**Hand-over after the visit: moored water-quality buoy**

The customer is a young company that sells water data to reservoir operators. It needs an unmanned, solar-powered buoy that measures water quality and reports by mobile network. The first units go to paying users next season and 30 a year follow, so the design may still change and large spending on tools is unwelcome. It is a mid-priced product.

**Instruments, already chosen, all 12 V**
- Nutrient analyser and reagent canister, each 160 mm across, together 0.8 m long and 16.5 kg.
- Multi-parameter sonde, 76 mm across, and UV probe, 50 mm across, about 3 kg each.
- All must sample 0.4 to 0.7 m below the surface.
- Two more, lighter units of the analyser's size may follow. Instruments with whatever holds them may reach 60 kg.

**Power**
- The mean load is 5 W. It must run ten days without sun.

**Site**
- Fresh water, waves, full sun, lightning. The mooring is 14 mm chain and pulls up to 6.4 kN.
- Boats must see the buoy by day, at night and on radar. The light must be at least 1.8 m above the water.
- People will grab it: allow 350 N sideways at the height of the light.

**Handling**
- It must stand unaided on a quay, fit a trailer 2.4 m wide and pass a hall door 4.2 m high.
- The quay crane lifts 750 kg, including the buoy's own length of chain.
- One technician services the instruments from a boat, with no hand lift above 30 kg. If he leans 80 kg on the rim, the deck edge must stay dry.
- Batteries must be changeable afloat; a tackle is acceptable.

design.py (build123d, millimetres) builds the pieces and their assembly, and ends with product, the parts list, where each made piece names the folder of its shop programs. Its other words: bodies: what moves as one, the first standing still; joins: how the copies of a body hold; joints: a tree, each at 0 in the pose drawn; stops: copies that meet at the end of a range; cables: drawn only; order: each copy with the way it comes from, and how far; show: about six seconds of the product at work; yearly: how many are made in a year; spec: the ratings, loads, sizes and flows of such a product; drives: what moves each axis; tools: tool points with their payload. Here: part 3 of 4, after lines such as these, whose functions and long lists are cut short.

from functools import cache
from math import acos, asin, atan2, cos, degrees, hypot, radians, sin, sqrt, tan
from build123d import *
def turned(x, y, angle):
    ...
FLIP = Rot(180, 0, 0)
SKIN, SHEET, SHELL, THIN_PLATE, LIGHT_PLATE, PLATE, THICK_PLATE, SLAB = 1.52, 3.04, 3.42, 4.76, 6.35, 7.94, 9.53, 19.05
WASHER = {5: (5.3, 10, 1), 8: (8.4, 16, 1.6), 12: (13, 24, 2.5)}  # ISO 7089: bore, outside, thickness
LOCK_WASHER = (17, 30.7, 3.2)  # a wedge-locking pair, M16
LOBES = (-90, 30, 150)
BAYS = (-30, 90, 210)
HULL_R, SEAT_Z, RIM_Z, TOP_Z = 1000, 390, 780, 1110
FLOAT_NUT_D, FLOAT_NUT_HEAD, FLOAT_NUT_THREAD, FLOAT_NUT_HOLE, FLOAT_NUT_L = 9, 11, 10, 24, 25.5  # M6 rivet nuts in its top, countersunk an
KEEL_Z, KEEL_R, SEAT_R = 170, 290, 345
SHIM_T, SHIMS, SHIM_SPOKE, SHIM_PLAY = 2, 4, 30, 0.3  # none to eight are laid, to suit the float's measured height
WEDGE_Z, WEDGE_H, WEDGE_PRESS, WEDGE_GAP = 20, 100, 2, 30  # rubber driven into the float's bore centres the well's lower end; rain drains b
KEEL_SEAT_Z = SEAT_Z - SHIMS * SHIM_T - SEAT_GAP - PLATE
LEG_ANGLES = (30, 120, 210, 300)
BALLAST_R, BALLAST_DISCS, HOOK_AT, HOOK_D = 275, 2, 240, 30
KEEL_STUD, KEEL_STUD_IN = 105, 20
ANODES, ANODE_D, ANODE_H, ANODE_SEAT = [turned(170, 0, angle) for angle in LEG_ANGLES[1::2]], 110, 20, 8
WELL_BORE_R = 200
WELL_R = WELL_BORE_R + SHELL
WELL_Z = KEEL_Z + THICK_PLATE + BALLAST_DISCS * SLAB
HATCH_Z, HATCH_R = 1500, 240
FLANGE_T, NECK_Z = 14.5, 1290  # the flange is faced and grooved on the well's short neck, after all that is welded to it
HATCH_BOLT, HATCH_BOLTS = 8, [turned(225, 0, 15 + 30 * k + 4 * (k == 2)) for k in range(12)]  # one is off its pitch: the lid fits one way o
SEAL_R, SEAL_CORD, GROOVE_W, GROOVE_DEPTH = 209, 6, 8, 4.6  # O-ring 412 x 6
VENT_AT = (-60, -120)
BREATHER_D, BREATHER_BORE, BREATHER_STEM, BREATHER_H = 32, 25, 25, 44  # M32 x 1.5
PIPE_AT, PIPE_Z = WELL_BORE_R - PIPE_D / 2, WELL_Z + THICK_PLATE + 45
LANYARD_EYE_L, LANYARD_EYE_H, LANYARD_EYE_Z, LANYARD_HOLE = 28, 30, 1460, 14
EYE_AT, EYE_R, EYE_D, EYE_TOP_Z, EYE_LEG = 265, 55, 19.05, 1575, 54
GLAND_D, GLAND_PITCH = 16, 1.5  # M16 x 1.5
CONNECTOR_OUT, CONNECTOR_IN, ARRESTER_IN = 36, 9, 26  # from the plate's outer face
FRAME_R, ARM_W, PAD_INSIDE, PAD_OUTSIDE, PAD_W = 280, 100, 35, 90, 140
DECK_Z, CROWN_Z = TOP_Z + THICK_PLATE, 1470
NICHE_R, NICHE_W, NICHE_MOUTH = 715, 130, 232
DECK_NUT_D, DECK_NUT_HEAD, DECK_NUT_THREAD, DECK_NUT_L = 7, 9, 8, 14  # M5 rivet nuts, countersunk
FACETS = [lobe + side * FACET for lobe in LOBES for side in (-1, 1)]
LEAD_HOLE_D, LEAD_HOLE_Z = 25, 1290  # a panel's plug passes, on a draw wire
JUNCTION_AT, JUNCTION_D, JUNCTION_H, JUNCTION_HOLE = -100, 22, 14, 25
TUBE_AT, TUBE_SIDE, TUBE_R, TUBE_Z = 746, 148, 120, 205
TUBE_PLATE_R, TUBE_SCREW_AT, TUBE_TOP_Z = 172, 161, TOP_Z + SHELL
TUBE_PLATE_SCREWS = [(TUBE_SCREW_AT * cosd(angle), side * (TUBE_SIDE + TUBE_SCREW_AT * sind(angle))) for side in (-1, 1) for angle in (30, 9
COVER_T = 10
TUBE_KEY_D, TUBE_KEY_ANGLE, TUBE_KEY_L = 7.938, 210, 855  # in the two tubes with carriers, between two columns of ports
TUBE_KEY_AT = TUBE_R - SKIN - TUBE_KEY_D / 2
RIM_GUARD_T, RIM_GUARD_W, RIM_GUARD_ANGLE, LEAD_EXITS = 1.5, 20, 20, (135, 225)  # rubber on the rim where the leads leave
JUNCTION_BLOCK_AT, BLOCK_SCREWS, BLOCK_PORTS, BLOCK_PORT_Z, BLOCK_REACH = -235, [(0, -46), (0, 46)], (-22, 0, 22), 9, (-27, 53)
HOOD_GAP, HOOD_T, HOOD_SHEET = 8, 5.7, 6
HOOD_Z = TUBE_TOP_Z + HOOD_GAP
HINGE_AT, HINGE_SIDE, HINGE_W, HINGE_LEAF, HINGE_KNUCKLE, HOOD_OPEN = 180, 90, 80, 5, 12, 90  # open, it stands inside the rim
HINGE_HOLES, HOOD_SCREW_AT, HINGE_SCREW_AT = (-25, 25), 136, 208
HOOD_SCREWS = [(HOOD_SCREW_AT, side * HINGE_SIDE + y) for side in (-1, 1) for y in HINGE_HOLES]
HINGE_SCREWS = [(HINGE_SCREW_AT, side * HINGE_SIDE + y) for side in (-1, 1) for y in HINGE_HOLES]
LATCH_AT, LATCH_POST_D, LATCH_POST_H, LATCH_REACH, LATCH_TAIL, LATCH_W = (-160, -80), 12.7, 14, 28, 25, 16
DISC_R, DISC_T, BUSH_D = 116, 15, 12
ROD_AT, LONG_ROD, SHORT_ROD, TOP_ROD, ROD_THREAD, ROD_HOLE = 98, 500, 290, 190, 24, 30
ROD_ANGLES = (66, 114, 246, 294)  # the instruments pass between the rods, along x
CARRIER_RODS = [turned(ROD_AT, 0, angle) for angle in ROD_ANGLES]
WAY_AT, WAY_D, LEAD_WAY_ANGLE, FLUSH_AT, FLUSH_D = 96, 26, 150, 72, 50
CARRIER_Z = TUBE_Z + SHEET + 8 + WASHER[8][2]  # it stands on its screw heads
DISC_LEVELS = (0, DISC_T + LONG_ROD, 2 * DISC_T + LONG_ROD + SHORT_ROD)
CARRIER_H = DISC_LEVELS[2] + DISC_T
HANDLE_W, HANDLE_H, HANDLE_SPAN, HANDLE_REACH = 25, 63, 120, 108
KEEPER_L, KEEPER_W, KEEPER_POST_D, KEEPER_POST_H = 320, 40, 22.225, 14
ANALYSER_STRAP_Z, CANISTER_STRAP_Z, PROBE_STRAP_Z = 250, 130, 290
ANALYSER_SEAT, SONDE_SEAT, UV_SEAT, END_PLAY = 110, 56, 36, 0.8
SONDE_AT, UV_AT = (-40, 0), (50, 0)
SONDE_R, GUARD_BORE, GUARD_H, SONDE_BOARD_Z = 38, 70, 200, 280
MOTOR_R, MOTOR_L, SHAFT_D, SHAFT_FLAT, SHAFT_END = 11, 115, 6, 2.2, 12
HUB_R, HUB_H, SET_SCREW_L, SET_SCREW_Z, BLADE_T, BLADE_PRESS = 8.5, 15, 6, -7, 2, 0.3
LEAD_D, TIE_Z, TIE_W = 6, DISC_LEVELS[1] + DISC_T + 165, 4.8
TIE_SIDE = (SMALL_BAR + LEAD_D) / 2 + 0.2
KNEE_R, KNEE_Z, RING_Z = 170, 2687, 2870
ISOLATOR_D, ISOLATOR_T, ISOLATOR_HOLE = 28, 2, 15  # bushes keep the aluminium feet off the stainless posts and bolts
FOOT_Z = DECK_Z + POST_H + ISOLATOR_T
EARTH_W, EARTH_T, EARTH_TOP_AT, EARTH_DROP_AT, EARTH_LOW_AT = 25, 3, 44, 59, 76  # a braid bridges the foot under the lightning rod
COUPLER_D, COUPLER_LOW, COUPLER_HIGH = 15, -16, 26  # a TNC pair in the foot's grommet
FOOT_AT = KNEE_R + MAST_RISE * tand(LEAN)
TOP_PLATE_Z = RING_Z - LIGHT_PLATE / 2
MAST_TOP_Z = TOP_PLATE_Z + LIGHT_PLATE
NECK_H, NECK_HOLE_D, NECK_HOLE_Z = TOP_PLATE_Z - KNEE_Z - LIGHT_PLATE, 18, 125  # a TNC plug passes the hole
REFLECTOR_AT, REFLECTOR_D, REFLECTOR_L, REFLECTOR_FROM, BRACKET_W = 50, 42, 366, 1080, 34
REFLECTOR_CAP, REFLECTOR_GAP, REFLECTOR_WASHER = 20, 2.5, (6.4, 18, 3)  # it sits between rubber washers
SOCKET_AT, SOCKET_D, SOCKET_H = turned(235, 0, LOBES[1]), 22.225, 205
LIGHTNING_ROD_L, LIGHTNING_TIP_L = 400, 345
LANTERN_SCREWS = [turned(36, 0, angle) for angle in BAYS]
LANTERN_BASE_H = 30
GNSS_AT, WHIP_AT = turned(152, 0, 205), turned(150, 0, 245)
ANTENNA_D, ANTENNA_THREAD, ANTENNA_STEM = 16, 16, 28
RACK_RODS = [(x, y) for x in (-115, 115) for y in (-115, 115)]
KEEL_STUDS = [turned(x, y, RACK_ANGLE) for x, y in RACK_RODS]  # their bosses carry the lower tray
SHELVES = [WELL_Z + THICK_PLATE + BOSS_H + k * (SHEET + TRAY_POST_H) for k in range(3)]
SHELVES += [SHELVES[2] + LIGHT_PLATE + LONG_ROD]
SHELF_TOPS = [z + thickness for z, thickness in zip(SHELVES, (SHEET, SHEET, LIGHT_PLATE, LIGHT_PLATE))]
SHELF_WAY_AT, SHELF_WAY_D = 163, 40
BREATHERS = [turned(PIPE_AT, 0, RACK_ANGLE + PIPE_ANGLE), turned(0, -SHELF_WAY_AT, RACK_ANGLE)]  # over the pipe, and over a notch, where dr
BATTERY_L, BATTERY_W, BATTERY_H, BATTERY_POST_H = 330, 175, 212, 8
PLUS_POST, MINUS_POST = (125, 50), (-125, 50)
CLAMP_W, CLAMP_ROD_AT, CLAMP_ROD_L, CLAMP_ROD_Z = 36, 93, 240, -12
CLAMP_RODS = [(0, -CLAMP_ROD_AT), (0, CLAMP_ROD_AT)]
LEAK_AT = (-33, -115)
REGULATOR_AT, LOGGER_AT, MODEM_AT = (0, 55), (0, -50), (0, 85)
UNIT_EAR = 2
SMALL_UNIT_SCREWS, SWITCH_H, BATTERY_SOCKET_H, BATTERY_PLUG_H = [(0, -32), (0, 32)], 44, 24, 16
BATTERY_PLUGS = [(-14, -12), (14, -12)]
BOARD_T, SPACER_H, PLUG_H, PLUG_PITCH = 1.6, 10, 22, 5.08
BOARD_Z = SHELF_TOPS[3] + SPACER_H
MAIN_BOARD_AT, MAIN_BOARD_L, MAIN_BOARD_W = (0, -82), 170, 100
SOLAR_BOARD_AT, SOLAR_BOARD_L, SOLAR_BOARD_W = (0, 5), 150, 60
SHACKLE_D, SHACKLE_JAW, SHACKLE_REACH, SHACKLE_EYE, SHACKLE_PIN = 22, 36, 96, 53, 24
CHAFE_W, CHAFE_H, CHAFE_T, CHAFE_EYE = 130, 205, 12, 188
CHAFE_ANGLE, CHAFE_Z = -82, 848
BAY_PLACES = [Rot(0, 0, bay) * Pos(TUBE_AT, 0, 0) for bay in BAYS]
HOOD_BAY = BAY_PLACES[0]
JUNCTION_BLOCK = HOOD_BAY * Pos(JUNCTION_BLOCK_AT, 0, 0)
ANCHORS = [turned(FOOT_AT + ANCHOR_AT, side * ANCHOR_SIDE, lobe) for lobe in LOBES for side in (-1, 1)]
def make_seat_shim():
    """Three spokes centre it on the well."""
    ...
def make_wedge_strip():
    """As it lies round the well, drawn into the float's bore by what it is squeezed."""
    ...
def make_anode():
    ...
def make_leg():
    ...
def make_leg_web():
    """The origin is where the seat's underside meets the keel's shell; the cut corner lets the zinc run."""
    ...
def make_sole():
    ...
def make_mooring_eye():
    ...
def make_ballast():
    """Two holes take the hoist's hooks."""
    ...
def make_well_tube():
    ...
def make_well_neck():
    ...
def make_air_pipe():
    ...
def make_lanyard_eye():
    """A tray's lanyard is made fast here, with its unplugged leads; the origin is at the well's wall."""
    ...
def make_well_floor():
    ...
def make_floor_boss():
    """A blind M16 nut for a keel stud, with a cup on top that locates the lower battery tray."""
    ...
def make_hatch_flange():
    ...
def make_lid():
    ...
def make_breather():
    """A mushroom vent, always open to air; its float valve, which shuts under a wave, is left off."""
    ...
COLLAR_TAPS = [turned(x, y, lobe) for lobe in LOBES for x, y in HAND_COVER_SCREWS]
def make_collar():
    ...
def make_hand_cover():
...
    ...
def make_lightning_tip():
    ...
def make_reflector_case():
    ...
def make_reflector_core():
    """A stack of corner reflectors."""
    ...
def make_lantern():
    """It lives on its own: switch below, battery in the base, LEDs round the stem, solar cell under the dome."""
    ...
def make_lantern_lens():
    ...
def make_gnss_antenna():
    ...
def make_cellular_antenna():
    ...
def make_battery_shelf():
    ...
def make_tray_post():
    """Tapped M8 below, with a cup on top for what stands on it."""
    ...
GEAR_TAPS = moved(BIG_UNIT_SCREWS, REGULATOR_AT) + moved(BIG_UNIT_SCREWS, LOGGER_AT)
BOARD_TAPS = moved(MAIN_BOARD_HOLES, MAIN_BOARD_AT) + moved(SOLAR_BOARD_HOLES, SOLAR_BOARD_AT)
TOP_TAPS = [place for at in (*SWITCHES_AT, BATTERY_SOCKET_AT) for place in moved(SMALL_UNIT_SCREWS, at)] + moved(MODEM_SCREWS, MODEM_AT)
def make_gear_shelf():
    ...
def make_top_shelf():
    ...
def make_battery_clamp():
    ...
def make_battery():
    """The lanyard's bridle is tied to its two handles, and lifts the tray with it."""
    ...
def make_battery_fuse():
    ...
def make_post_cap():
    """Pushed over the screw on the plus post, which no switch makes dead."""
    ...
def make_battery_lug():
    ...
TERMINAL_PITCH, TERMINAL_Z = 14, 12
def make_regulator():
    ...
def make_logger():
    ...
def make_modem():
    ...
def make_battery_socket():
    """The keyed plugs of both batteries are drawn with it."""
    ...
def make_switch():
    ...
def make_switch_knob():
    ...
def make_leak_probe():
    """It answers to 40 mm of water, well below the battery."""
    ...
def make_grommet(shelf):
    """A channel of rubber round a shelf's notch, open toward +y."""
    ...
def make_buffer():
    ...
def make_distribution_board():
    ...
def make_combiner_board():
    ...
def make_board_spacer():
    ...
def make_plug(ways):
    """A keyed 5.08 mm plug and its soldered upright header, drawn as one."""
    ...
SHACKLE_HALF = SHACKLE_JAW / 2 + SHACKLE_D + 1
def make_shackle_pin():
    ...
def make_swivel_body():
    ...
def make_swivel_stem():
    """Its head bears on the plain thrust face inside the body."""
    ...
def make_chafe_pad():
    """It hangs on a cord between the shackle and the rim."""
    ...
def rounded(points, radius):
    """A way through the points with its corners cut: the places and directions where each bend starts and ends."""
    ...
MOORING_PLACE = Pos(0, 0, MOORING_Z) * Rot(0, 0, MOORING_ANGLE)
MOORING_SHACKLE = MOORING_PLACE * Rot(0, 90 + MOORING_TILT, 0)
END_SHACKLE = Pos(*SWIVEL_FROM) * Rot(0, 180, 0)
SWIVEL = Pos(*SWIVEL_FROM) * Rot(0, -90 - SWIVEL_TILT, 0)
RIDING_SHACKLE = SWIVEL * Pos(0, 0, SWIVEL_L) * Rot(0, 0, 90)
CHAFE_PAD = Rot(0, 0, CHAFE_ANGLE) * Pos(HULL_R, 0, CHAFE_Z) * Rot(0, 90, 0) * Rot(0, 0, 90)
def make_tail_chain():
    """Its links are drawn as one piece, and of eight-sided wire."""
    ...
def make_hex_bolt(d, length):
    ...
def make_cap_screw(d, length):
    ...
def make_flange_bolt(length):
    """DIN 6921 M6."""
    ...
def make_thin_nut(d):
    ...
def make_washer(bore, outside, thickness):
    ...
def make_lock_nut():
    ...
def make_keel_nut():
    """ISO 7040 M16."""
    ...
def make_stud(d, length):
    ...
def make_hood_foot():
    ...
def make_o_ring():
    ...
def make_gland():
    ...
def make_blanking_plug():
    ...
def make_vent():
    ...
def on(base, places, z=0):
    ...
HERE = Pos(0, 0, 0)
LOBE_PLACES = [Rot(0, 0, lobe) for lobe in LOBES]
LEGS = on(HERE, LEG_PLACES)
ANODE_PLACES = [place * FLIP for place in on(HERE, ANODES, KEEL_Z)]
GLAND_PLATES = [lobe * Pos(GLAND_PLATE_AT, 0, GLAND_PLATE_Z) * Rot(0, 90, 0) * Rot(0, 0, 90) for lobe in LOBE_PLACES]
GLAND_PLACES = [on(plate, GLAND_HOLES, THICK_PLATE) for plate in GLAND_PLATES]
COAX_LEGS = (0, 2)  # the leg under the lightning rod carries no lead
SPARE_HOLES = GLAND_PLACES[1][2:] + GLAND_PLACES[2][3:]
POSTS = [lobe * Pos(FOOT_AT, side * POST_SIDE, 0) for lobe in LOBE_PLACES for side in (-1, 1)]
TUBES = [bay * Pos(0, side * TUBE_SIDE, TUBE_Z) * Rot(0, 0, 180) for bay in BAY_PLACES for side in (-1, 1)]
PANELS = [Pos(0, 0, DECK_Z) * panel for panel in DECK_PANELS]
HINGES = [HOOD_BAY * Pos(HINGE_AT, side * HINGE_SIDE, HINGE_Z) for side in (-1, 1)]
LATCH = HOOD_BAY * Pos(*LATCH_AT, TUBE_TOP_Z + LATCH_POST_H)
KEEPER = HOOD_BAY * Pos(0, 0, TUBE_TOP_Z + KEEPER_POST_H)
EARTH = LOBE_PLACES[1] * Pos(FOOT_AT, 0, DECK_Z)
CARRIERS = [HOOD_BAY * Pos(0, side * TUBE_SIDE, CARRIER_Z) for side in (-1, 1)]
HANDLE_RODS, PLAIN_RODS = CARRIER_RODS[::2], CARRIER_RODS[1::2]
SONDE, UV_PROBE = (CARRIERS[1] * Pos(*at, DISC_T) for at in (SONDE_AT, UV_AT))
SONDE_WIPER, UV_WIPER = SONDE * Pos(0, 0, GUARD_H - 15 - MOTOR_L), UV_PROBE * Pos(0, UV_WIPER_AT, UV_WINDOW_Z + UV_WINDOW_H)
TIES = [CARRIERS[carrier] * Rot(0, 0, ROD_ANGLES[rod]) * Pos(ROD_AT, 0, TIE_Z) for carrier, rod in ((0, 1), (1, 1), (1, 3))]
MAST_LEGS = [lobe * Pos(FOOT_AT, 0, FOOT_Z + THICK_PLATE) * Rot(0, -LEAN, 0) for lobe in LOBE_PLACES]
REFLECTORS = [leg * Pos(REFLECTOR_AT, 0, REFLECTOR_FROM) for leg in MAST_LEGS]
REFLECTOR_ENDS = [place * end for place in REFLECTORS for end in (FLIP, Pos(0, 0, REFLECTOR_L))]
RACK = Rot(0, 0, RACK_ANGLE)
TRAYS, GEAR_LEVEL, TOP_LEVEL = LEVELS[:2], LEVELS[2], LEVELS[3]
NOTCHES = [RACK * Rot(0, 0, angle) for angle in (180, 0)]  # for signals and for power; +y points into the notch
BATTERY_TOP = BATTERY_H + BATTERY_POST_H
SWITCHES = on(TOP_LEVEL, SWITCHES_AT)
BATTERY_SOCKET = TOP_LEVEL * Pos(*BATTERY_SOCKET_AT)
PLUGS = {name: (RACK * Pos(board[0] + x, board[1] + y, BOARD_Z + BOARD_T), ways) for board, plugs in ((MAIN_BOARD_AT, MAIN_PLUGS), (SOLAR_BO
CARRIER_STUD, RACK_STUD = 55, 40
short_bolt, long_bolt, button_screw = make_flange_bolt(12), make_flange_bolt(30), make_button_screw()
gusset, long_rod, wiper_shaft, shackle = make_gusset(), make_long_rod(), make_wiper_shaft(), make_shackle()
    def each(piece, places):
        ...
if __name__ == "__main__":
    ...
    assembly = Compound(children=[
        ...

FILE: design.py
        *each(make_seat_shim(), [Pos(0, 0, SEAT_Z - k * SHIM_T) for k in range(1, SHIMS + 1)]),  # Seat shim
        Pos(0, 0, SEAT_Z + WEDGE_Z) * make_wedge_strip(),  # Wedge strip
        *each(make_leg(), [leg * Pos(0, 0, THIN_PLATE) for leg in LEGS]),  # Leg
        *each(make_leg_web(), [Rot(0, 0, angle) * Pos(KEEL_R, -PLATE / 2, KEEL_SEAT_Z) * Rot(-90, 0, 0) for angle in LEG_ANGLES]),  # Leg web
        *each(make_sole(), LEGS),  # Sole
        MOORING_PLACE * Rot(90, 0, 0) * Pos(0, 0, -SLAB / 2) * make_mooring_eye(),  # Mooring eye
        *each(make_ballast(), [Pos(0, 0, KEEL_Z + THICK_PLATE + k * SLAB) for k in range(BALLAST_DISCS)]),  # Ballast
        *each(make_stud(16, KEEL_STUD), on(HERE, KEEL_STUDS, WELL_Z + THICK_PLATE + KEEL_STUD_IN)),  # Keel stud
        *each(make_washer(*LOCK_WASHER), on(HERE, KEEL_STUDS, KEEL_Z - LOCK_WASHER[2])),  # Keel washer
        *each(make_keel_nut(), [place * FLIP for place in on(HERE, KEEL_STUDS, KEEL_Z - LOCK_WASHER[2])]),  # Keel nut
        *each(make_anode(), ANODE_PLACES),  # Anode
        *each(make_cap_screw(8, 16), [place * Pos(0, 0, ANODE_SEAT) for place in ANODE_PLACES]),  # Anode screw

        Pos(0, 0, WELL_Z) * make_well_tube(),  # Well tube
        Pos(0, 0, NECK_Z) * make_well_neck(),  # Well neck
        Pos(*BREATHERS[0], PIPE_Z) * make_air_pipe(),  # Air pipe
        *each(make_lanyard_eye(), [side * Pos(-THIN_PLATE / 2, WELL_BORE_R, LANYARD_EYE_Z) * Rot(0, 0, 90) * Rot(90, 0, 0) for side in NOTCHES]),  # Lanyard eye
        Pos(0, 0, WELL_Z) * make_well_floor(),  # Well floor
        *each(make_floor_boss(), on(HERE, KEEL_STUDS, WELL_Z + THICK_PLATE)),  # Floor boss
        Pos(0, 0, TOP_Z) * make_frame(),  # Frame
        *each(gusset, [lobe * Pos(WELL_R, PLATE / 2, DECK_Z) * Rot(90, 0, 0) for lobe in LOBE_PLACES]),  # Gusset
        *each(gusset, [Rot(0, 0, bay) * Pos(WELL_R, -PLATE / 2, CROWN_Z - PLATE) * Rot(-90, 0, 0) for bay in BAYS]),  # Gusset
        *each(make_arm_rib(), [lobe * Pos(WELL_R, -PLATE / 2, TOP_Z) * Rot(-90, 0, 0) for lobe in LOBE_PLACES]),  # Arm rib
        *each(long_bolt, on(HERE, ANCHORS, DECK_Z)),  # Frame bolt
        *each(make_mast_post(), [post * Pos(0, 0, DECK_Z) for post in POSTS]),  # Mast post
        *each(make_gland_plate(), GLAND_PLATES),  # Gland plate
        Pos(0, 0, CROWN_Z - PLATE) * make_collar(),  # Collar
        *each(make_hand_cover(), [lobe * Pos(0, 0, CROWN_Z) for lobe in LOBE_PLACES]),  # Hand cover
        *each(short_bolt, on(HERE, COLLAR_TAPS, CROWN_Z + THIN_PLATE)),  # Hand cover bolt
        *each(make_lifting_eye(), [Rot(0, 0, bay) * Pos(EYE_AT, 0, EYE_TOP_Z - EYE_R - EYE_D / 2) for bay in BAYS]),  # Lifting eye
        Pos(0, 0, HATCH_Z - FLANGE_T) * make_hatch_flange(),  # Hatch flange
        *each(make_panel_connector(), [place for plate in GLAND_PLACES for place in plate[:2]]),  # Panel connector
        *each(make_coax_arrester(), [GLAND_PLACES[leg][2] for leg in COAX_LEGS]),  # Coax arrester
        *each(make_gland(), GLAND_PLACES[0][3:]),  # Gland
        *each(make_blanking_plug(), SPARE_HOLES),  # Blanking plug
        Pos(0, 0, HATCH_Z - GROOVE_DEPTH / 2) * make_o_ring(),  # Hatch seal
        Pos(0, 0, HATCH_Z) * make_lid(),  # Lid
        Pos(*VENT_AT, HATCH_Z + PLATE) * make_vent(),  # Vent
        *each(make_breather(), on(HERE, BREATHERS, HATCH_Z + PLATE)),  # Breather
        *each(make_washer(*WASHER[HATCH_BOLT]), on(HERE, HATCH_BOLTS, HATCH_Z + PLATE)),  # Lid washer
        *each(make_hex_bolt(HATCH_BOLT, 20), on(HERE, HATCH_BOLTS, HATCH_Z + PLATE + WASHER[HATCH_BOLT][2])),  # Lid bolt

        *each(make_guard_tube(), TUBES),  # Guard tube
        *each(make_tube_floor(), TUBES),  # Tube floor
        *each(make_tube_plate(), [bay * Pos(0, 0, TOP_Z) for bay in BAY_PLACES]),  # Tube plate
        *each(make_flange_bolt(25), on(HOOD_BAY, TUBE_PLATE_SCREWS, TUBE_TOP_Z) + on(HOOD_BAY, HINGE_SCREWS, TOP_Z + HINGE_LEAF) + on(JUNCTION_BLOCK, BLOCK_SCREWS, TOP_Z + HINGE_LEAF)),  # Plate bolt
        *each(make_tube_key(), [HOOD_BAY * Pos(0, side * TUBE_SIDE, TUBE_Z + SHEET) * Pos(*turned(TUBE_KEY_AT, 0, TUBE_KEY_ANGLE)) for side in (-1, 1)]),  # Tube key
        *each(make_rim_guard(), [HOOD_BAY * Pos(0, side * TUBE_SIDE, TUBE_TOP_Z) * Rot(0, 0, angle) for side, angle in zip((-1, 1), LEAD_EXITS)]),  # Rim guard
        JUNCTION_BLOCK * Pos(0, 0, TOP_Z) * make_junction_block(),  # Junction block
        KEEPER * Pos(0, 0, -KEEPER_POST_H) * make_keeper_post(),  # Keeper post
        KEEPER * make_keeper(),  # Keeper
        KEEPER * Pos(0, 0, THICK_PLATE) * make_washer(*WASHER[8]),  # Keeper washer
        KEEPER * Pos(0, 0, THICK_PLATE + WASHER[8][2]) * make_cap_screw(8, 25),  # Keeper screw
        *each(make_blank_cover(), [bay * Pos(0, 0, TUBE_TOP_Z) for bay in BAY_PLACES[1:]]),  # Blank cover
        *each(long_bolt, [screw for bay in BAY_PLACES[1:] for screw in on(bay, TUBE_PLATE_SCREWS, TUBE_TOP_Z + COVER_T)]),  # Cover bolt
        HOOD_BAY * Pos(0, 0, HOOD_Z) * make_hood(),  # Hood
        *each(make_hinge_base(), HINGES),  # Hinge base
        *each(make_hinge_leaf(), HINGES),  # Hinge leaf
        *each(make_washer(*WASHER[5]), on(HOOD_BAY, HOOD_SCREWS, HOOD_Z + HOOD_T)),  # Hood washer
        *each(make_cap_screw(5, 12), on(HOOD_BAY, HOOD_SCREWS, HOOD_Z + HOOD_T + WASHER[5][2])),  # Hood screw
        *each(make_hood_foot(), on(HOOD_BAY, [(-HOOD_SCREW_AT, -TUBE_SIDE), (-HOOD_SCREW_AT, TUBE_SIDE)], HOOD_Z)),  # Hood foot
        LATCH * Pos(0, 0, -LATCH_POST_H) * make_latch_post(),  # Latch post
        LATCH * make_latch(),  # Latch
        LATCH * Pos(0, 0, SHELL) * make_washer(*WASHER[8][:2], 0.5),  # Latch spring
        LATCH * make_latch_screw(),  # Latch screw

        *each(make_analyser_disc(), [CARRIERS[0] * Pos(0, 0, z) for z in DISC_LEVELS]),  # Analyser disc
        *each(make_probe_disc(), [CARRIERS[1] * Pos(0, 0, z) for z in DISC_LEVELS]),  # Probe disc
        *each(long_rod, [rod for carrier in CARRIERS for rod in on(carrier, CARRIER_RODS, DISC_T)]),  # Long rod
        *each(make_short_rod(), [rod for carrier in CARRIERS for rod in on(carrier, CARRIER_RODS, DISC_LEVELS[1] + DISC_T)]),  # Short rod
        *each(make_stud(8, CARRIER_STUD), [rod for carrier in CARRIERS for rod in on(carrier, CARRIER_RODS, DISC_LEVELS[1] + (DISC_T + CARRIER_STUD) / 2)]),  # Carrier stud
        *each(make_handle(), [carrier * Pos(0, 0, CARRIER_H) * Rot(0, 0, ROD_ANGLES[0]) for carrier in CARRIERS]),  # Handle
        *each(make_handle_pad(), [carrier * Pos(0, 0, CARRIER_H + HANDLE_H) * FLIP for carrier in CARRIERS]),  # Handle pad
        *each(make_analyser_strap(), [CARRIERS[0] * Pos(0, 0, level + DISC_T + z) for level, z in zip(DISC_LEVELS, (ANALYSER_STRAP_Z, CANISTER_STRAP_Z))]),  # Analyser strap
        CARRIERS[1] * Pos(0, 0, DISC_T + PROBE_STRAP_Z) * make_probe_strap(),  # Probe strap
        *each(make_washer(WASHER[8][0], BUSH_D, DISC_T), [bush for carrier in CARRIERS for z in DISC_LEVELS for bush in on(carrier, CARRIER_RODS, z)]),  # Disc sleeve
        *each(make_washer(*WASHER[8]), [washer for carrier in CARRIERS for washer in on(carrier, CARRIER_RODS, -WASHER[8][2]) + on(carrier, PLAIN_RODS, CARRIER_H)]),  # Carrier washer
        *each(make_cap_screw(8, 35), [screw for carrier in CARRIERS for screw in [rod * FLIP for rod in on(carrier, CARRIER_RODS, -WASHER[8][2])] + on(carrier, HANDLE_RODS, CARRIER_H + THIN_PLATE) + on(carrier, PLAIN_RODS, CARRIER_H + WASHER[8][2])]),  # Carrier screw
        *each(make_cable_tie(), TIES),  # Cable tie
        CARRIERS[0] * Pos(0, 0, DISC_T) * make_analyser(),  # Nutrient analyser
        CARRIERS[0] * Pos(0, 0, DISC_LEVELS[1] + DISC_T) * make_reagent_canister(),  # Reagent canister
        SONDE * make_sonde(),  # Sonde
        SONDE * make_sonde_guard(),  # Sonde guard
        SONDE_WIPER * make_sonde_wiper_motor(),  # Sonde wiper motor
        SONDE_WIPER * wiper_shaft,  # Sonde wiper shaft
        SONDE_WIPER * make_sonde_wiper_arm(),  # Sonde wiper arm
        SONDE_WIPER * make_sonde_blade(),  # Sonde blade
        UV_PROBE * make_uv_probe(),  # UV probe
        UV_WIPER * make_uv_wiper_motor(),  # UV wiper motor
        UV_WIPER * wiper_shaft,  # UV wiper shaft
        UV_WIPER * make_uv_wiper_arm(),  # UV wiper arm
        UV_WIPER * make_uv_blade(),  # UV blade
        *each(make_stud(3, SET_SCREW_L), [wiper * Pos(-SHAFT_FLAT - SET_SCREW_L, 0, SET_SCREW_Z) * Rot(0, -90, 0) for wiper in (SONDE_WIPER, UV_WIPER)]),  # Set screw

        *each(make_mast_foot(), [lobe * Pos(FOOT_AT, 0, FOOT_Z) for lobe in LOBE_PLACES]),  # Mast foot
        *each(make_foot_grommet(), [lobe * Pos(FOOT_AT, 0, FOOT_Z) for lobe in LOBE_PLACES]),  # Foot grommet
        *each(make_foot_coupler(), [LOBE_PLACES[leg] * Pos(FOOT_AT, 0, FOOT_Z) for leg in COAX_LEGS]),  # Foot coupler
        *each(make_mast_leg(), MAST_LEGS),  # Mast leg
        Pos(0, 0, KNEE_Z) * make_platform(),  # Platform
        *each(make_mast_neck(), [lobe * Pos(KNEE_R, 0, KNEE_Z + LIGHT_PLATE) for lobe in LOBE_PLACES]),  # Mast neck
        *each(make_neck_grommet(), [lobe * Pos(KNEE_R, 0, KNEE_Z + LIGHT_PLATE + NECK_HOLE_Z) for lobe in LOBE_PLACES]),  # Neck grommet
        Pos(0, 0, TOP_PLATE_Z) * make_top_plate(),  # Top plate
        Pos(0, 0, RING_Z) * make_ring(),  # Ring
        *each(make_reflector_bracket(), [leg * Pos(0, 0, REFLECTOR_FROM + z) for leg in MAST_LEGS for z in (-REFLECTOR_GAP - LIGHT_PLATE, REFLECTOR_L + REFLECTOR_GAP)]),  # Reflector bracket
        Pos(*SOCKET_AT, MAST_TOP_Z) * make_rod_socket(),  # Rod socket
        *each(make_isolating_bush(), [post * side for side in (Pos(0, 0, FOOT_Z) * FLIP, Pos(0, 0, FOOT_Z + THICK_PLATE)) for post in POSTS]),  # Isolating bush
        *each(make_washer(*WASHER[12]), [post * Pos(0, 0, FOOT_Z + THICK_PLATE + ISOLATOR_T) for post in POSTS]),  # Mast washer
        *each(make_hex_bolt(12, 35), [post * Pos(0, 0, FOOT_Z + THICK_PLATE + ISOLATOR_T + WASHER[12][2]) for post in POSTS]),  # Mast bolt
        EARTH * make_earth_strap(),  # Earth strap

        *each(make_hex_bolt(8, 12), [EARTH * Pos(x, 0, z + EARTH_T) for x, z in ((EARTH_TOP_AT, FOOT_Z + THICK_PLATE - DECK_Z), (EARTH_LOW_AT, 0))]),  # Earth bolt
        *each(make_reflector_case(), REFLECTORS),  # Reflector case
        *each(make_reflector_core(), [place * Pos(0, 0, REFLECTOR_CAP) for place in REFLECTORS]),  # Reflector core
        *each(make_washer(*REFLECTOR_WASHER), REFLECTOR_ENDS),  # Reflector washer
        *each(make_cap_screw(6, 25), [end * Pos(0, 0, REFLECTOR_GAP + LIGHT_PLATE) for end in REFLECTOR_ENDS]),  # Reflector screw
        Pos(*SOCKET_AT, MAST_TOP_Z + SOCKET_H) * make_lightning_rod(),  # Lightning rod
        Pos(*SOCKET_AT, MAST_TOP_Z + SOCKET_H + LIGHTNING_ROD_L) * make_lightning_tip(),  # Lightning tip
        Pos(0, 0, MAST_TOP_Z) * make_lantern(),  # Lantern
        Pos(0, 0, MAST_TOP_Z + LANTERN_BASE_H) * make_lantern_lens(),  # Lantern lens
        *each(make_cap_screw(6, 16), [place * FLIP for place in on(HERE, LANTERN_SCREWS, TOP_PLATE_Z)]),  # Lantern screw
        Pos(*GNSS_AT, MAST_TOP_Z) * make_gnss_antenna(),  # GNSS antenna
        Pos(*WHIP_AT, MAST_TOP_Z) * make_cellular_antenna(),  # Cellular antenna
        *each(make_thin_nut(ANTENNA_D), [place * FLIP for place in on(HERE, (GNSS_AT, WHIP_AT), TOP_PLATE_Z)]),  # Antenna nut

        *each(make_battery_shelf(), [RACK * Pos(0, 0, z) for z in SHELVES[:2]]),  # Battery shelf
        *each(make_tray_post(), [post for tray in TRAYS for post in on(tray, RACK_RODS)]),  # Tray post
        RACK * Pos(0, 0, SHELVES[2]) * make_gear_shelf(),  # Gear shelf
        RACK * Pos(0, 0, SHELVES[3]) * make_top_shelf(),  # Top shelf
        *each(long_rod, on(GEAR_LEVEL, RACK_RODS)),  # Long rod
        *each(make_top_rod(), on(TOP_LEVEL, RACK_RODS)),  # Top rod
        *each(make_stud(8, RACK_STUD), on(TOP_LEVEL, RACK_RODS, (RACK_STUD - LIGHT_PLATE) / 2)),  # Rack stud
        *each(make_cap_screw(8, 20), [place * FLIP for z in SHELVES[:3] for place in on(RACK, RACK_RODS, z)]),  # Rack screw
        *each(make_buffer(), on(TOP_LEVEL, RACK_RODS, TOP_ROD)),  # Buffer
        *each(make_grommet(SHEET), [side * Pos(0, SHELF_WAY_AT, SHELVES[1]) for side in NOTCHES]),  # Tray grommet
        *each(make_grommet(LIGHT_PLATE), [side * Pos(0, SHELF_WAY_AT, z) for z in SHELVES[2:] for side in NOTCHES]),  # Rack grommet
        *each(make_battery(), TRAYS),  # Battery
        *each(make_battery_clamp(), [tray * Pos(0, 0, BATTERY_H) for tray in TRAYS]),  # Battery clamp
        *each(make_stud(6, CLAMP_ROD_L), [rod for tray in TRAYS for rod in on(tray, CLAMP_RODS, CLAMP_ROD_Z + CLAMP_ROD_L)]),  # Clamp rod
        *each(make_lock_nut(), [nut for tray in TRAYS for nut in [rod * FLIP for rod in on(tray, CLAMP_RODS, -SHEET)] + on(tray, CLAMP_RODS, BATTERY_H + LIGHT_PLATE)]),  # Clamp nut
        *each(make_battery_fuse(), [tray * Pos(*PLUS_POST, BATTERY_TOP) for tray in TRAYS]),  # Battery fuse
        *each(make_battery_lug(), [tray * Pos(*MINUS_POST, BATTERY_TOP) for tray in TRAYS]),  # Battery lug
        *each(make_cap_screw(8, 16), [screw for tray in TRAYS for screw in on(tray, (PLUS_POST, MINUS_POST), BATTERY_TOP + 4)]),  # Post screw
        *each(make_post_cap(), [tray * Pos(*PLUS_POST, BATTERY_TOP + 4) for tray in TRAYS]),  # Post cap
        TRAYS[0] * Pos(*LEAK_AT) * make_leak_probe(),  # Leak probe
        TRAYS[0] * Pos(*LEAK_AT, -SHEET) * FLIP * make_thin_nut(8),  # Probe nut
        GEAR_LEVEL * Pos(*REGULATOR_AT) * make_regulator(),  # Charge regulator
        GEAR_LEVEL * Pos(*LOGGER_AT) * make_logger(),  # Logger
        TOP_LEVEL * Pos(*MODEM_AT) * make_modem(),  # Modem
        BATTERY_SOCKET * make_battery_socket(),  # Battery socket
        *each(make_switch(), SWITCHES),  # Switch
        *each(make_switch_knob(), [place * Pos(0, 0, SWITCH_H) for place in SWITCHES]),  # Switch knob
        *each(make_cap_screw(4, 8), on(GEAR_LEVEL, GEAR_TAPS, UNIT_EAR) + on(TOP_LEVEL, TOP_TAPS, UNIT_EAR)),  # Unit screw
        *each(make_board_spacer(), on(TOP_LEVEL, BOARD_TAPS)),  # Board spacer
        RACK * Pos(*MAIN_BOARD_AT, BOARD_Z) * make_distribution_board(),  # Distribution board
        RACK * Pos(*SOLAR_BOARD_AT, BOARD_Z) * make_combiner_board(),  # Combiner board
        *each(make_cap_screw(3, 6), on(RACK, BOARD_TAPS, BOARD_Z + BOARD_T)),  # Board screw
        *each(make_plug(2), [place for place, ways in PLUGS.values() if ways == 2]),  # Power plug
        *each(make_plug(4), [place for place, ways in PLUGS.values() if ways == 4]),  # Bus plug

        *each(shackle, [MOORING_SHACKLE, END_SHACKLE]),  # Shackle
        RIDING_SHACKLE * shackle,  # Riding shackle
        *each(make_shackle_pin(), [place * Pos(0, -SHACKLE_HALF, 0) * Rot(90, 0, 0) for place in (MOORING_SHACKLE, END_SHACKLE, RIDING_SHACKLE)]),  # Shackle pin
        Pos(0, 0, 0) * make_tail_chain(),  # Tail chain
        SWIVEL * make_swivel_body(),  # Swivel body
        SWIVEL * Rot(0, 0, 90) * make_swivel_stem(),  # Swivel stem
        CHAFE_PAD * make_chafe_pad(),  # Chafe pad
    ])


# ---------------------------------------------------------------- cables


def spot(place, x=0, y=0, z=0):
    return tuple((place * Pos(x, y, z)).position)


def polar(radius, angle, z, side=0):
    return (*turned(radius, side, angle), z)


def lead(d, finish, points, body="hull", carried=0):
    """A cable along the points; the first `carried` of them ride on that body, the rest on the hull."""
    return {"d": d, "finish": finish, "through": [[body if k < carried else "hull", [round(v, 2) for v in at], [round(v, 4) for v in way]] for k, at, way in rounded(points, 3.5 * d)]}


def through_gland(lobe, hole):
    """The corners outside and inside; each row turns at its own distance, clear of the row below."""
    return [spot(GLAND_PLACES[lobe][hole], z=z) for z in ((66, 84, 54)[hole // 2], -50)]


def down_to(end, z):
    return [(end[0], end[1], z), end]


def up_from(start, z):
    return down_to(start, z)[::-1]


def plug_top(name):
    return spot(PLUGS[name][0], z=PLUG_H)


def to_plug(gland, name):
    return gland + down_to(plug_top(name), gland[1][2])


def shelf_way(side, slot, z):
    """One of nine places in a ring in the shelves' grommets: side 1 for power, -1 for signals."""
    x, y = turned(13, 0, -40 * slot)
    return spot(RACK, x, y + side * SHELF_WAY_AT, z)


def panel_leads(k):
    """From the panel through the hollow deck to its plug at the well; and the socket's tail inside."""
    lobe, side = divmod(k, 2)
    outer, inner = through_gland(lobe, side)
    plug, tail = (spot(GLAND_PLACES[lobe][side], z=z) for z in (CONNECTOR_OUT, -CONNECTOR_IN))
    way = [spot(PANELS[k], JUNCTION_AT, 0, z) for z in (-JUNCTION_H, -45)] + [polar(r, FACETS[k], LEAD_HOLE_Z) for r in (420, 272)] + [polar(262, LOBES[lobe], outer[2], (2 * side - 1) * 75)]
    return [lead(5, BLACK, way + [outer, plug]), lead(5, BLACK, to_plug([tail, inner], f"panel {(3, 4, 6, 5, 2, 1)[k]}"))]


def coax_leads(start, leg, end):
    """From an antenna down inside a leg to the coupler in its foot; from there under the deck, beside the frame's arm, to the arrester; and on to the modem."""
    lobe, hole_z, beside, low = LOBES[leg], KNEE_Z + LIGHT_PLATE + NECK_HOLE_Z, -ARM_W / 2 - 10, TOP_Z + 4
    outer, inner = through_gland(leg, 2)
    plug, tail = (spot(GLAND_PLACES[leg][2], z=z) for z in (CONNECTOR_OUT, -ARRESTER_IN))
    upper = up_from(start, hole_z) + [polar(105, lobe, hole_z), polar(KNEE_R, lobe, hole_z), polar(KNEE_R, lobe, KNEE_Z), polar(FOOT_AT - 36, lobe, FOOT_Z + 85), polar(FOOT_AT, lobe, FOOT_Z + COUPLER_HIGH)]
    lower = [polar(FOOT_AT, lobe, FOOT_Z + COUPLER_LOW), polar(FOOT_AT, lobe, DECK_Z + 11), polar(FOOT_AT - 28, lobe, DECK_Z + 10, -8), polar(FOOT_AT - 40, lobe, DECK_Z + 6, beside)]
    lower += [polar(NICHE_R + 25, lobe, low, beside), polar(286, lobe, low, beside), polar(286, lobe, DECK_Z + 70, beside)]
    return [lead(5, BLACK, way) for way in (upper, lower + up_from(outer, LEAD_HOLE_Z)[1:] + [outer, plug], [tail, inner] + down_to(end, inner[2]))]


def instrument_lead(k, socket, at, radius):
    """It is tied to a rod, and two turns lie coiled on the carrier as slack for its lift; then over the rim guard to its plug at the junction block."""
    carrier = min(k, 1)
    place, leaves, sense = CARRIERS[carrier], LEAD_EXITS[carrier] + (0, 4, -4)[k], (-1, 1)[carrier]
    way = [spot(place, *p) for p in socket + [(*at, TIE_Z - 85)]] + [spot(TIES[k], 0, TIE_SIDE, z) for z in (-20, 20)] + [spot(place, *at, z) for z in (TIE_Z + 85, CARRIER_H + 22 + 5 * k)]
    way += [spot(place, *polar(radius, leaves + sense * 45 * (n - 17), CARRIER_H + 22 + 1.5 * n)) for n in range(1 - carrier, 17)]
    carried, low = len(way), TUBE_TOP_Z + RIM_GUARD_T + LEAD_D / 2 + 0.2
    way += [spot(place, *polar(r, leaves, low - CARRIER_Z)) for r in (radius - 10, TUBE_R + 30)]
    way += [spot(JUNCTION_BLOCK, BLOCK_REACH[1] + x, BLOCK_PORTS[k], z) for x, z in ((30, low), (0, TOP_Z + BLOCK_PORT_Z))]
    return lead(LEAD_D, BLACK, way, ("analyser carrier", "probe carrier")[carrier], carried)


def block_lead(k, plug):
    """One of the junction block's three tails: under the deck and through a gland to the distribution board."""
    side, gland, z = BLOCK_PORTS[k], through_gland(0, 3 + k), DECK_Z + 90 + 15 * k
    way = [spot(JUNCTION_BLOCK, BLOCK_REACH[0] - x, side, TOP_Z + height) for x, height in ((0, BLOCK_PORT_Z), (15, BLOCK_PORT_Z), (45, 4))]
    way += [polar(292, BAYS[0], TOP_Z + 4, side), polar(292, BAYS[0], z, side), polar(284, (BAYS[0] + LOBES[0]) / 2, z), *up_from(gland[0], z)[1:]]
    return lead(LEAD_D, BLACK, way + to_plug(gland, plug))


def hose(side):
    heights = (DISC_T + ANALYSER_STEP + 20, DISC_T + ANALYSER_STEP + 40, DISC_LEVELS[1] - 20, DISC_LEVELS[1] + DISC_T + 15, DISC_LEVELS[1] + DISC_T + CANISTER_STEP - 35, DISC_LEVELS[1] + DISC_T + CANISTER_STEP - 20)
    radii = (NIPPLE_AT, NIPPLE_AT, WAY_AT, WAY_AT, NIPPLE_AT, NIPPLE_AT)
    return lead(4, "white plastic", [spot(CARRIERS[0], 0, side * r, z) for r, z in zip(radii, heights)], "analyser carrier", len(radii))


def to_way(start, side, slot):
    """Up from a terminal on the top shelf, and across to a way, each lead at its own height."""
    z = SHELF_TOPS[3] + 104 + 6 * slot
    return up_from(start, z) + [shelf_way(side, slot, z)]


def battery_lead(battery, pole):
    """From the fuse (pole 0) or the lug (pole 1) to that battery's plug on the top shelf."""
    (x, y), inward, slot = (PLUS_POST, MINUS_POST)[pole], 2 * pole - 1, 3 * pole + battery
    z = SHELF_TOPS[battery] + BATTERY_TOP + 8
    plug = spot(BATTERY_SOCKET, BATTERY_PLUGS[battery][0], BATTERY_PLUGS[battery][1] + 4 * inward, BATTERY_SOCKET_H + BATTERY_PLUG_H)
    return lead(5, (RED, BLACK)[pole], [spot(RACK, x + inward * reach, y + 30, z) for reach in (11, 60)] + [shelf_way(1, slot, z)] + to_way(plug, 1, slot)[::-1])


def to_regulator(start, slot, terminal):
    end = spot(GEAR_LEVEL, REGULATOR_AT[0] + (terminal - 2.5) * TERMINAL_PITCH, REGULATOR_AT[1] + 50, TERMINAL_Z + 8)
    return to_way(start, 1, slot) + [shelf_way(1, slot, end[2] + 150)] + down_to(end, end[2] + 55)


def to_logger(start, slot, side):
    end = spot(GEAR_LEVEL, LOGGER_AT[0] + side * 45, LOGGER_AT[1] - 49, 46)
    return to_way(start, -1, slot) + [shelf_way(-1, slot, end[2] + 150)] + down_to(end, end[2] + 55)


def switch_end(switch, terminal):
    return spot(SWITCHES[switch], (-20, 20)[switch], (-19, 19)[terminal], SWITCH_H)


def modem_end(socket):
    return spot(TOP_LEVEL, MODEM_AT[0] + 26 * (socket - 1.5), MODEM_AT[1], 36)


def across(start, end, height):
    """Between two terminals of the top shelf."""
    return up_from(start, SHELF_TOPS[3] + height) + down_to(end, SHELF_TOPS[3] + height)


def lanyard(k):
    """A bridle between the battery's handles, and a rope from its middle up a notch to the eye under the hatch."""
    place, z, eye = NOTCHES[k], SHELF_TOPS[k] + BATTERY_H + 14, WELL_BORE_R - LANYARD_EYE_L / 2
    bridle = [spot(place, x, 0, z) for x in (8 - BATTERY_L / 2, BATTERY_L / 2 - 8)]
    fall = [(0, 0, z + 7), (-24, 60, z + 9), (-24, 125, z + 9), (-10, eye, z + 2), (-10, eye, LANYARD_EYE_Z - 70), (-34, eye - 3, LANYARD_EYE_Z), (10, eye, LANYARD_EYE_Z)]
    return [lead(8, "#d8d4c8 rubber", way) for way in (bridle, [spot(place, *p) for p in fall])]


def mousing(shackle, body):
    """Seizing wire through the pin's eye and round the shackle's leg."""
    eye = -SHACKLE_HALF - 12
    loop = [(0, eye, -8), (0, eye, 12), (-14, eye + 10, 36), (-14, -15, 38), (14, -15, 38), (14, eye + 10, 34), (20, eye - 2, 8), (14, eye - 2, -12), (2, eye, -9)]
    return lead(1.6, "stainless steel", [spot(shackle, *p) for p in loop], body, len(loop))


SOLAR_OUT = [spot(PLUGS["out"][0], x, 0, PLUG_H) for x in (-PLUG_PITCH / 2, PLUG_PITCH / 2)]
BATTERY_OUT = [spot(BATTERY_SOCKET, x, y, BATTERY_SOCKET_H) for x, y in ((-4, -14), (-20, 14))]
LEAK_TOP = spot(TRAYS[0], *LEAK_AT, 14)
RED, BLACK, GREY = "red rubber", "black rubber", "grey rubber"
ROPE = "#a9dcc8 rubber"

# Rails and leads
#   Solar, 18 V, 1.4 A a panel of 36 half cells: six panel leads > connectors at the well > combiner board (blocking diodes, 10 A fuse) > solar switch > regulator PV.
#   Battery, 12 V, 200 Ah: a 20 A fuse on each plus post > keyed plug > socket > isolator switch > regulator BAT, in 4 mm2 for 105 C; the minus from the socket straight to it.
#     Either fuse alone carries the regulator's 15 A, and the two together protect the socket, isolator and leads that the batteries share.
#   Load, 12 V, 3.5 A at most, cut off at 11.5 V: regulator LOAD > distribution board, which fuses and switches
#     the analyser (1.5 A, pumps and heater), the sonde (0.3 A, with its wiper motor), the UV probe (0.4 A, with its wiper motor)
#     and the modem (0.5 A); the logger (0.1 A) is fused only. Each instrument lead also carries RS-485, with bias and surge diodes on the board,
#     and plugs into the junction block beside the hood. The block's tails and the coax under the deck are laid before the deck goes on.
#   Logic, 5 V, 0.05 A, on that board: watchdog, leak probe input, and a light sensor that tells an open hatch.
#   Logger > modem by RS-232; modem > arresters in the well's wall > couplers in the mast's feet > cellular and GNSS antennas, by 50 ohm coax.
#   The lantern has its own solar cell and battery, and burns whatever else fails. The isolator is the stop; there is no button.
#   Lightning: rod > the leg under it, which carries no lead > earth strap > frame > well > keel studs > bare keel floor > water.
CABLES = [
    *[cable for k in range(6) for cable in panel_leads(k)],
    *coax_leads((*WHIP_AT, MAST_TOP_Z - ANTENNA_STEM), COAX_LEGS[0], modem_end(1)),
    *coax_leads((*GNSS_AT, MAST_TOP_Z - ANTENNA_STEM), COAX_LEGS[1], modem_end(0)),
    instrument_lead(0, [(-NIPPLE_AT, 0, DISC_T + ANALYSER_STEP + z) for z in (20, 40)] + [(*LEAD_WAY, DISC_LEVELS[1] - 20)], LEAD_WAY, 106),
    instrument_lead(1, [(*SONDE_AT, DISC_T + LONG_ROD - END_PLAY + 70)], SONDE_AT, 108),
    instrument_lead(2, [(*UV_AT, DISC_T + LONG_ROD - END_PLAY + 55)], UV_AT, 98),
    *[block_lead(k, plug) for k, plug in enumerate(("analyser", "sonde", "UV probe"))],
    lead(4, BLACK, up_from(spot(UV_WIPER, z=MOTOR_L), CARRIER_Z + DISC_LEVELS[1] - 110) + [spot(CARRIERS[1], WAY_AT, 0, DISC_LEVELS[1] + z) for z in (-40, 36)] + [spot(UV_PROBE, UV_SEAT / 2 - 0.5, 0, LONG_ROD + 21)], "probe carrier", 5),
    lead(3, BLACK, [spot(SONDE, z=z) for z in (GUARD_H, SONDE_BOARD_Z)], "probe carrier", 2),
    hose(-1), hose(1),
    *[battery_lead(battery, pole) for battery in (0, 1) for pole in (0, 1)],
    lead(5, RED, across(BATTERY_OUT[0], switch_end(0, 0), 72)),
    lead(5, RED, to_regulator(switch_end(0, 1), 2, 3)),
    lead(5, BLACK, to_regulator(BATTERY_OUT[1], 8, 4)),
    lead(5, RED, across(SOLAR_OUT[0], switch_end(1, 0), 72)),
    lead(5, RED, to_regulator(switch_end(1, 1), 5, 0)),
    lead(5, BLACK, to_regulator(SOLAR_OUT[1], 6, 1)),
    lead(6, GREY, to_regulator(plug_top("supply"), 7, 5)),
    lead(5, GREY, to_logger(plug_top("logger"), 6, -1)),
    lead(5, GREY, to_logger(modem_end(3), 8, 1)),
    lead(5, GREY, across(plug_top("modem"), modem_end(2), 80)),
    lead(3, GREY, up_from(LEAK_TOP, SHELF_TOPS[0] + 60) + [shelf_way(-1, 4, SHELF_TOPS[0] + 160)] + to_way(plug_top("leak"), -1, 4)[::-1]),
]

# The wires that lock the shackle pins, and the rope that lashes chain and swivel to a mast foot for the launch
LASHING = [
    mousing(MOORING_SHACKLE, "mooring shackle"), mousing(END_SHACKLE, "mooring shackle"), mousing(RIDING_SHACKLE, "riding shackle"),
    lead(14, ROPE, [(-30, -1062, 850), (-20, -1128, 930), (-30, -1110, 1030), (-50, -1070, 1110), (-25, -960, 1145), (-72, -850, 1142), (-69, -785, 1140)]),
    lead(14, ROPE, [(135, -1100, 880), (135, -1125, 1020), (55, -1050, 1122), (25, -960, 1145), (72, -850, 1142), (69, -785, 1140)]),
    lead(6, BLACK, [spot(CHAFE_PAD, 0, CHAFE_EYE, -2), spot(CHAFE_PAD, 0, CHAFE_EYE, CHAFE_T + 14), spot(CHAFE_PAD, 0, CHAFE_H + 20, CHAFE_T + 8), spot(CHAFE_PAD, 0, TOP_Z - CHAFE_Z + 6, 0), (70, -870, 1130), (66, -812, 1128)], "chafe pad", 2),
    lead(12, ROPE, [(-45, -1050, 1120), (15, -1110, 1040), (-12, -1120, 860), (-40, -1095, 635), (-118, -1090, 355), (-215, -1090, 210), (-198, -1100, 120), (-120, -1130, 45)]),
]

# ---------------------------------------------------------------- the product


def named(piece, first, last=None):
    return [f"{piece}-{k}" for k in range(first, (last or first) + 1)]


def made(name, material, finish, **more):
    return {name: {"folder": name.lower().replace(" ", "_"), "material": material, "finish": finish, **more}}


def bought(name, what, finish="stainless steel", **more):
    return {name: {"bought": what, "finish": finish, **more}}


def thread(d, pitch, start, end, at=(0, 0), male=False):
    return {"male": male, "d": d, "pitch": pitch, "from": [*at, start], "to": [*at, end]}


def put(copies, way=(0, 0, 1), travel=60):
    return {"put": [copies] if isinstance(copies, str) else copies, "from": [round(v, 4) for v in way], "travel": travel}


def first(*copies):
    return {"put": list(copies)}


def group(name, steps, way=(0, 0, 1), travel=60):
    return [{"group": name, "steps": steps}, put(f"@{name}", way, travel)]


def way_of(place, x=0, y=0, z=1):
    return tuple((place * Pos(x, y, z)).position - place.position)


def welds(ones, others):
    return [[a, b, "weld"] for a, b in zip(ones, others * len(ones) if len(others) == 1 else others)]


def twice(copies):
    return [copy for copy in copies for _ in range(2)]


BELOW = (0, 0, -1)
STAINLESS, STEEL, ALLOY, SHEET_ALLOY, BRONZE = "stainless steel 316", "mild steel S235", "aluminium 6061-T6", "aluminium 5052-H32", "phosphor bronze"
YELLOW, YELLOW_PAINT, LEMON, BLACK_PAINT = "#e6a800 plastic", "#e0a400 paint", "#d9c010 paint", "#17181a paint"
PANEL = "solar panel 25 W 18 V, 36 half cells, semi-flexible, potted junction box and lead with M12 plug"
SONDE_WIPER_UNIT, UV_WIPER_UNIT = "sealed wiper gear motor 12 V 1 W, plug-in", "sealed wiper gear motor 12 V 1 W, clamp collar"
SONDE_ARM_UNIT, UV_ARM_UNIT = "wiper arm 32 mm with rubber blade, for a 6 mm D shaft", "wiper arm 52 mm with rubber blade, for a 6 mm D shaft"
HINGE_UNIT, SWITCH_UNIT = "stainless torque hinge 80 mm, 4 N m, with a stop at 90 degrees", "rotary isolator switch 32 V 40 A with detents"
SWIVEL_UNIT, REFLECTOR_UNIT = "forged mooring swivel 20 mm, eye and eye", "tubular radar reflector 42 x 366"
LANTERN_UNIT, LIGHTNING_UNIT = "self-contained solar marine lantern, yellow flashing LED lamp 0.3 W with its own cell and battery", "lightning rod 745 mm, M12 stud"
PIN_THREAD = {"male": False, "d": SHACKLE_PIN, "pitch": 3, "from": [0, SHACKLE_JAW / 2 - 1, 0], "to": [0, SHACKLE_HALF, 0]}
SET_SCREW_THREAD = {"male": False, "d": 3, "pitch": 0.5, "from": [-HUB_R, 0, SET_SCREW_Z], "to": [-SHAFT_D / 2, 0, SET_SCREW_Z]}

# Screws and studs that have no lock washer or lock nut carry a nylon locking patch
PIECES = {
    **made("Float", "HDPE", YELLOW), **made("Deck", "HDPE", YELLOW), **made("Blank cover", "HDPE", YELLOW), **made("Hood", "ASA", "#b9b4ae plastic"),
    **{k: v for name in ("Keel shell", "Keel seat", "Leg", "Leg web", "Sole") for k, v in made(name, STEEL, YELLOW_PAINT).items()},
    **{k: v for name in ("Keel floor", "Mooring eye", "Ballast") for k, v in made(name, STEEL, "zinc steel").items()},  # no paint lies in the studs' grip
    **made("Seat shim", "PP", "black plastic"),
    **{k: v for name in ("Well tube", "Well neck", "Well floor", "Floor boss", "Air pipe", "Lanyard eye", "Frame", "Gusset", "Arm rib", "Mast post", "Gland plate", "Collar", "Hand cover", "Lifting eye", "Hatch flange", "Lid")
       for k, v in made(name, STAINLESS, YELLOW_PAINT).items()},
    **{k: v for name in ("Guard tube", "Tube floor", "Tube plate", "Tube key", "Latch post", "Keeper post") for k, v in made(name, STAINLESS, LEMON).items()},
    **{k: v for name in ("Deck clip", "Long rod", "Short rod", "Top rod", "Handle", "Keeper") for k, v in made(name, STAINLESS, "stainless steel").items()},
    **made("Latch", BRONZE, BRONZE),  # it doesn't gall on its stainless screw
    **{k: v for name in ("Mast foot", "Mast leg", "Platform", "Mast neck", "Top plate", "Ring", "Reflector bracket", "Rod socket") for k, v in made(name, ALLOY, BLACK_PAINT).items()},
    **{k: v for name in ("Battery shelf", "Gear shelf", "Top shelf", "Battery clamp") for k, v in made(name, SHEET_ALLOY, "aluminium").items()},
    **made("Tray post", ALLOY, "aluminium"), **made("Analyser disc", "HDPE", "white plastic"), **made("Probe disc", "HDPE", "white plastic"),
    **made("Distribution board", "FR4", "green plastic"), **made("Combiner board", "FR4", "green plastic"),

    **bought("Foam core", "two-part polyurethane pouring resin, rigid and closed-cell at 35 kg/m3", "#e8dcae plastic", material="resin", grams=43000),
    **bought("Fill plug", "spin-weld plug 25 mm", YELLOW, material="HDPE", grams=6),
    **bought("Float rivet nut", "closed-end countersunk rivet nut M6, knurled, grip 6.5 to 8.5", material=STAINLESS, set=True, threads=[thread(6, 1, -FLOAT_NUT_THREAD, -FLOAT_NUT_HOLE)]),
    **bought("Deck rivet nut", "countersunk rivet nut M5, knurled, grip 5 to 7", material=STAINLESS, set=True, threads=[thread(5, 0.8, -DECK_NUT_THREAD, -DECK_NUT_L)]),
    **bought("Seat ring", "self-adhesive EPDM sponge strip 50 x 12", BLACK, material="foam", grams=180),
    **bought("Wedge strip", "EPDM wedge profile 100 x 24, cut to length", BLACK, material="rubber EPDM"),
    **bought("Anode", "magnesium disc anode 110 x 20 for fresh water, with a steel seat", "grey metal", material="magnesium", grams=330),
    **bought("Breather", "mushroom breather M32 x 1.5, bore 25, with float valve and flame gauze", YELLOW, material="PP", grams=60, threads=[thread(BREATHER_D, GLAND_PITCH, 0, -BREATHER_STEM, male=True)]),
    **bought("Panel connector", "keyed M12 bulkhead connector 4 A, IP68, M16 x 1.5 thread, with its plug", "black plastic", material="PA6", grams=25, threads=[thread(GLAND_D, GLAND_PITCH, 0, -8, male=True)]),
    **bought("Coax arrester", "gas-tube coax surge arrester, sealed TNC bulkhead connector M16 x 1.5, with its plugs", "nickel", material="brass C360", grams=60, threads=[thread(GLAND_D, GLAND_PITCH, 0, -8, male=True)]),
    **bought("Foot coupler", "TNC inline connector, jack and plug, IP68", "nickel", material="brass C360", grams=30),
    **bought("Junction block", "potted junction block with three keyed M12 connectors, 4 A, IP68", "black plastic", material="PA6", grams=160),
    **bought("Rim guard", "self-adhesive EPDM angle strip 21 x 9", BLACK, material="rubber EPDM", grams=4),
    **bought("Analyser strap", "stainless band clamp 16 x 0.8 with toggle and two eyes", material=STAINLESS, grams=70, flexible=True),
    **bought("Probe strap", "stainless band clamp 16 x 0.8 with toggle", material=STAINLESS, grams=70, flexible=True),
    **bought("Isolating bush", "glass-epoxy insulating bush M12 with collar", "#8a9a5b plastic", material="FR4", grams=2),
    **bought("Earth strap", "tinned copper earth braid 25 x 3, 35 mm2, with two M8 ferrules", "tin", material="copper", grams=45),
    **bought("Post cap", "insulating cap for an M8 battery screw", RED, material="rubber EPDM", grams=3),
    **bought("Solar panel", PANEL, "#ecebe6 plastic", material="PET", grams=700), **bought("Solar cells", PANEL, "#3a3d52 plastic", material="PET", grams=300),
    **bought("Nutrient analyser", "in-situ nutrient analyser 12 V 18 W (ammonia, nitrate, total nitrogen, total phosphorus)", "dark grey plastic", material="PVC", grams=12000),
    **bought("Reagent canister", "reagent and waste canister for the nutrient analyser", "light grey plastic", material="PVC", grams=4500),
    **bought("Sonde", "multi-parameter sonde 12 V 2 W (pH, temperature, conductivity, oxygen, turbidity, chlorophyll)", "#1f4f8f plastic", material="acetal (POM)", grams=3000,
             threads=[thread(GUARD_BORE, 1.5, GUARD_H, GUARD_H - 15, male=True), thread(12, 1, GUARD_H - 15, GUARD_H + 3)]),
    **bought("Sonde guard", "slotted sensor guard of the sonde", "black plastic", material="acetal (POM)", grams=200, threads=[thread(GUARD_BORE, 1.5, GUARD_H, GUARD_H - 18)]),
    **bought("Sonde wiper motor", SONDE_WIPER_UNIT, material=STAINLESS, grams=200, threads=[thread(12, 1, MOTOR_L, MOTOR_L + 15, male=True)]), **bought("Sonde wiper shaft", SONDE_WIPER_UNIT, material=STAINLESS),
    **{k: v for name, unit in (("Sonde", SONDE_ARM_UNIT), ("UV", UV_ARM_UNIT)) for k, v in {
        **bought(f"{name} wiper arm", unit, "black plastic", material="acetal (POM)", grams=6, threads=[SET_SCREW_THREAD]), **bought(f"{name} blade", unit, BLACK, material="rubber EPDM", grams=1)}.items()},
    **bought("UV probe", "UV absorption COD probe 12 V 3 W", material=STAINLESS, grams=3000),
    **bought("UV wiper motor", UV_WIPER_UNIT, "dark grey plastic", material="acetal (POM)", grams=200), **bought("UV wiper shaft", UV_WIPER_UNIT, material=STAINLESS),
    **bought("Hinge base", HINGE_UNIT, material=STAINLESS), **bought("Hinge leaf", HINGE_UNIT, material=STAINLESS, threads=[thread(5, 0.8, HINGE_LEAF, 0, (HOOD_SCREW_AT - HINGE_AT, y)) for y in HINGE_HOLES]),
    **bought("Reflector case", REFLECTOR_UNIT, "clear", material="PC", grams=150, threads=[thread(6, 1, 0, REFLECTOR_CAP), thread(6, 1, REFLECTOR_L, REFLECTOR_L - REFLECTOR_CAP)]),
    **bought("Reflector core", REFLECTOR_UNIT, "aluminium", material=SHEET_ALLOY, grams=90),
    **bought("Lightning rod", LIGHTNING_UNIT, "#55585a paint", material=STAINLESS, grams=560, threads=[thread(12, 1.75, 0, -20, male=True), thread(10, 1.5, LIGHTNING_ROD_L, LIGHTNING_ROD_L + 18, male=True)]),
    **bought("Lightning tip", LIGHTNING_UNIT, "#b9b9a5 paint", material=STAINLESS, grams=500, threads=[thread(10, 1.5, 0, 22)]),
    **bought("Lantern", LANTERN_UNIT, "#4a4d4c plastic", material="PC", grams=450, threads=[thread(6, 1, 0, 14, at) for at in LANTERN_SCREWS]),
    **bought("Lantern lens", LANTERN_UNIT, "#6f7372 clear", material="PC", grams=120),
    **bought("GNSS antenna", "GNSS helix antenna, N type bulkhead", "black plastic", material="ASA", grams=120, threads=[thread(ANTENNA_D, 1.5, 0, -ANTENNA_THREAD, male=True)]),
    **bought("Cellular antenna", "4G whip antenna, N type bulkhead", "grey plastic", material="ASA", grams=110, threads=[thread(ANTENNA_D, 1.5, 0, -ANTENNA_THREAD, male=True)]),
    **bought("Battery", "sealed lead-acid battery 12 V 100 Ah", "dark grey plastic", material="ABS", grams=30000, threads=[thread(8, 1.25, BATTERY_TOP, BATTERY_TOP - 16, at) for at in (PLUS_POST, MINUS_POST)]),
    **bought("Battery fuse", "battery post fuse 20 A in its holder", "red plastic", material="copper", grams=70),
    **bought("Battery lug", "battery post terminal, insulated", "black plastic", material="copper", grams=40),
    **bought("Battery socket", "power distribution terminal block 12 V 45 A, with two keyed connectors", "dark grey plastic", material="PC", grams=120),
    **bought("Charge regulator", "programmable MPPT solar charge regulator 12 V 15 A, held at float voltage with boost charging locked out, with low-voltage cut-off, potted", "blue paint", material="aluminium A380", grams=700),
    **bought("Logger", "data logger 12 V 1 W with RS-485, RS-232 and SDI-12, in a sealed case", "light grey paint", material=SHEET_ALLOY, grams=800),
    **bought("Modem", "4G modem 12 V 5 W with GNSS receiver, in a sealed case", "black paint", material=SHEET_ALLOY, grams=250),
    **bought("Switch", SWITCH_UNIT, "light grey plastic", material="PA6", grams=150), **bought("Switch knob", SWITCH_UNIT, "red plastic", material="PA6", grams=15),
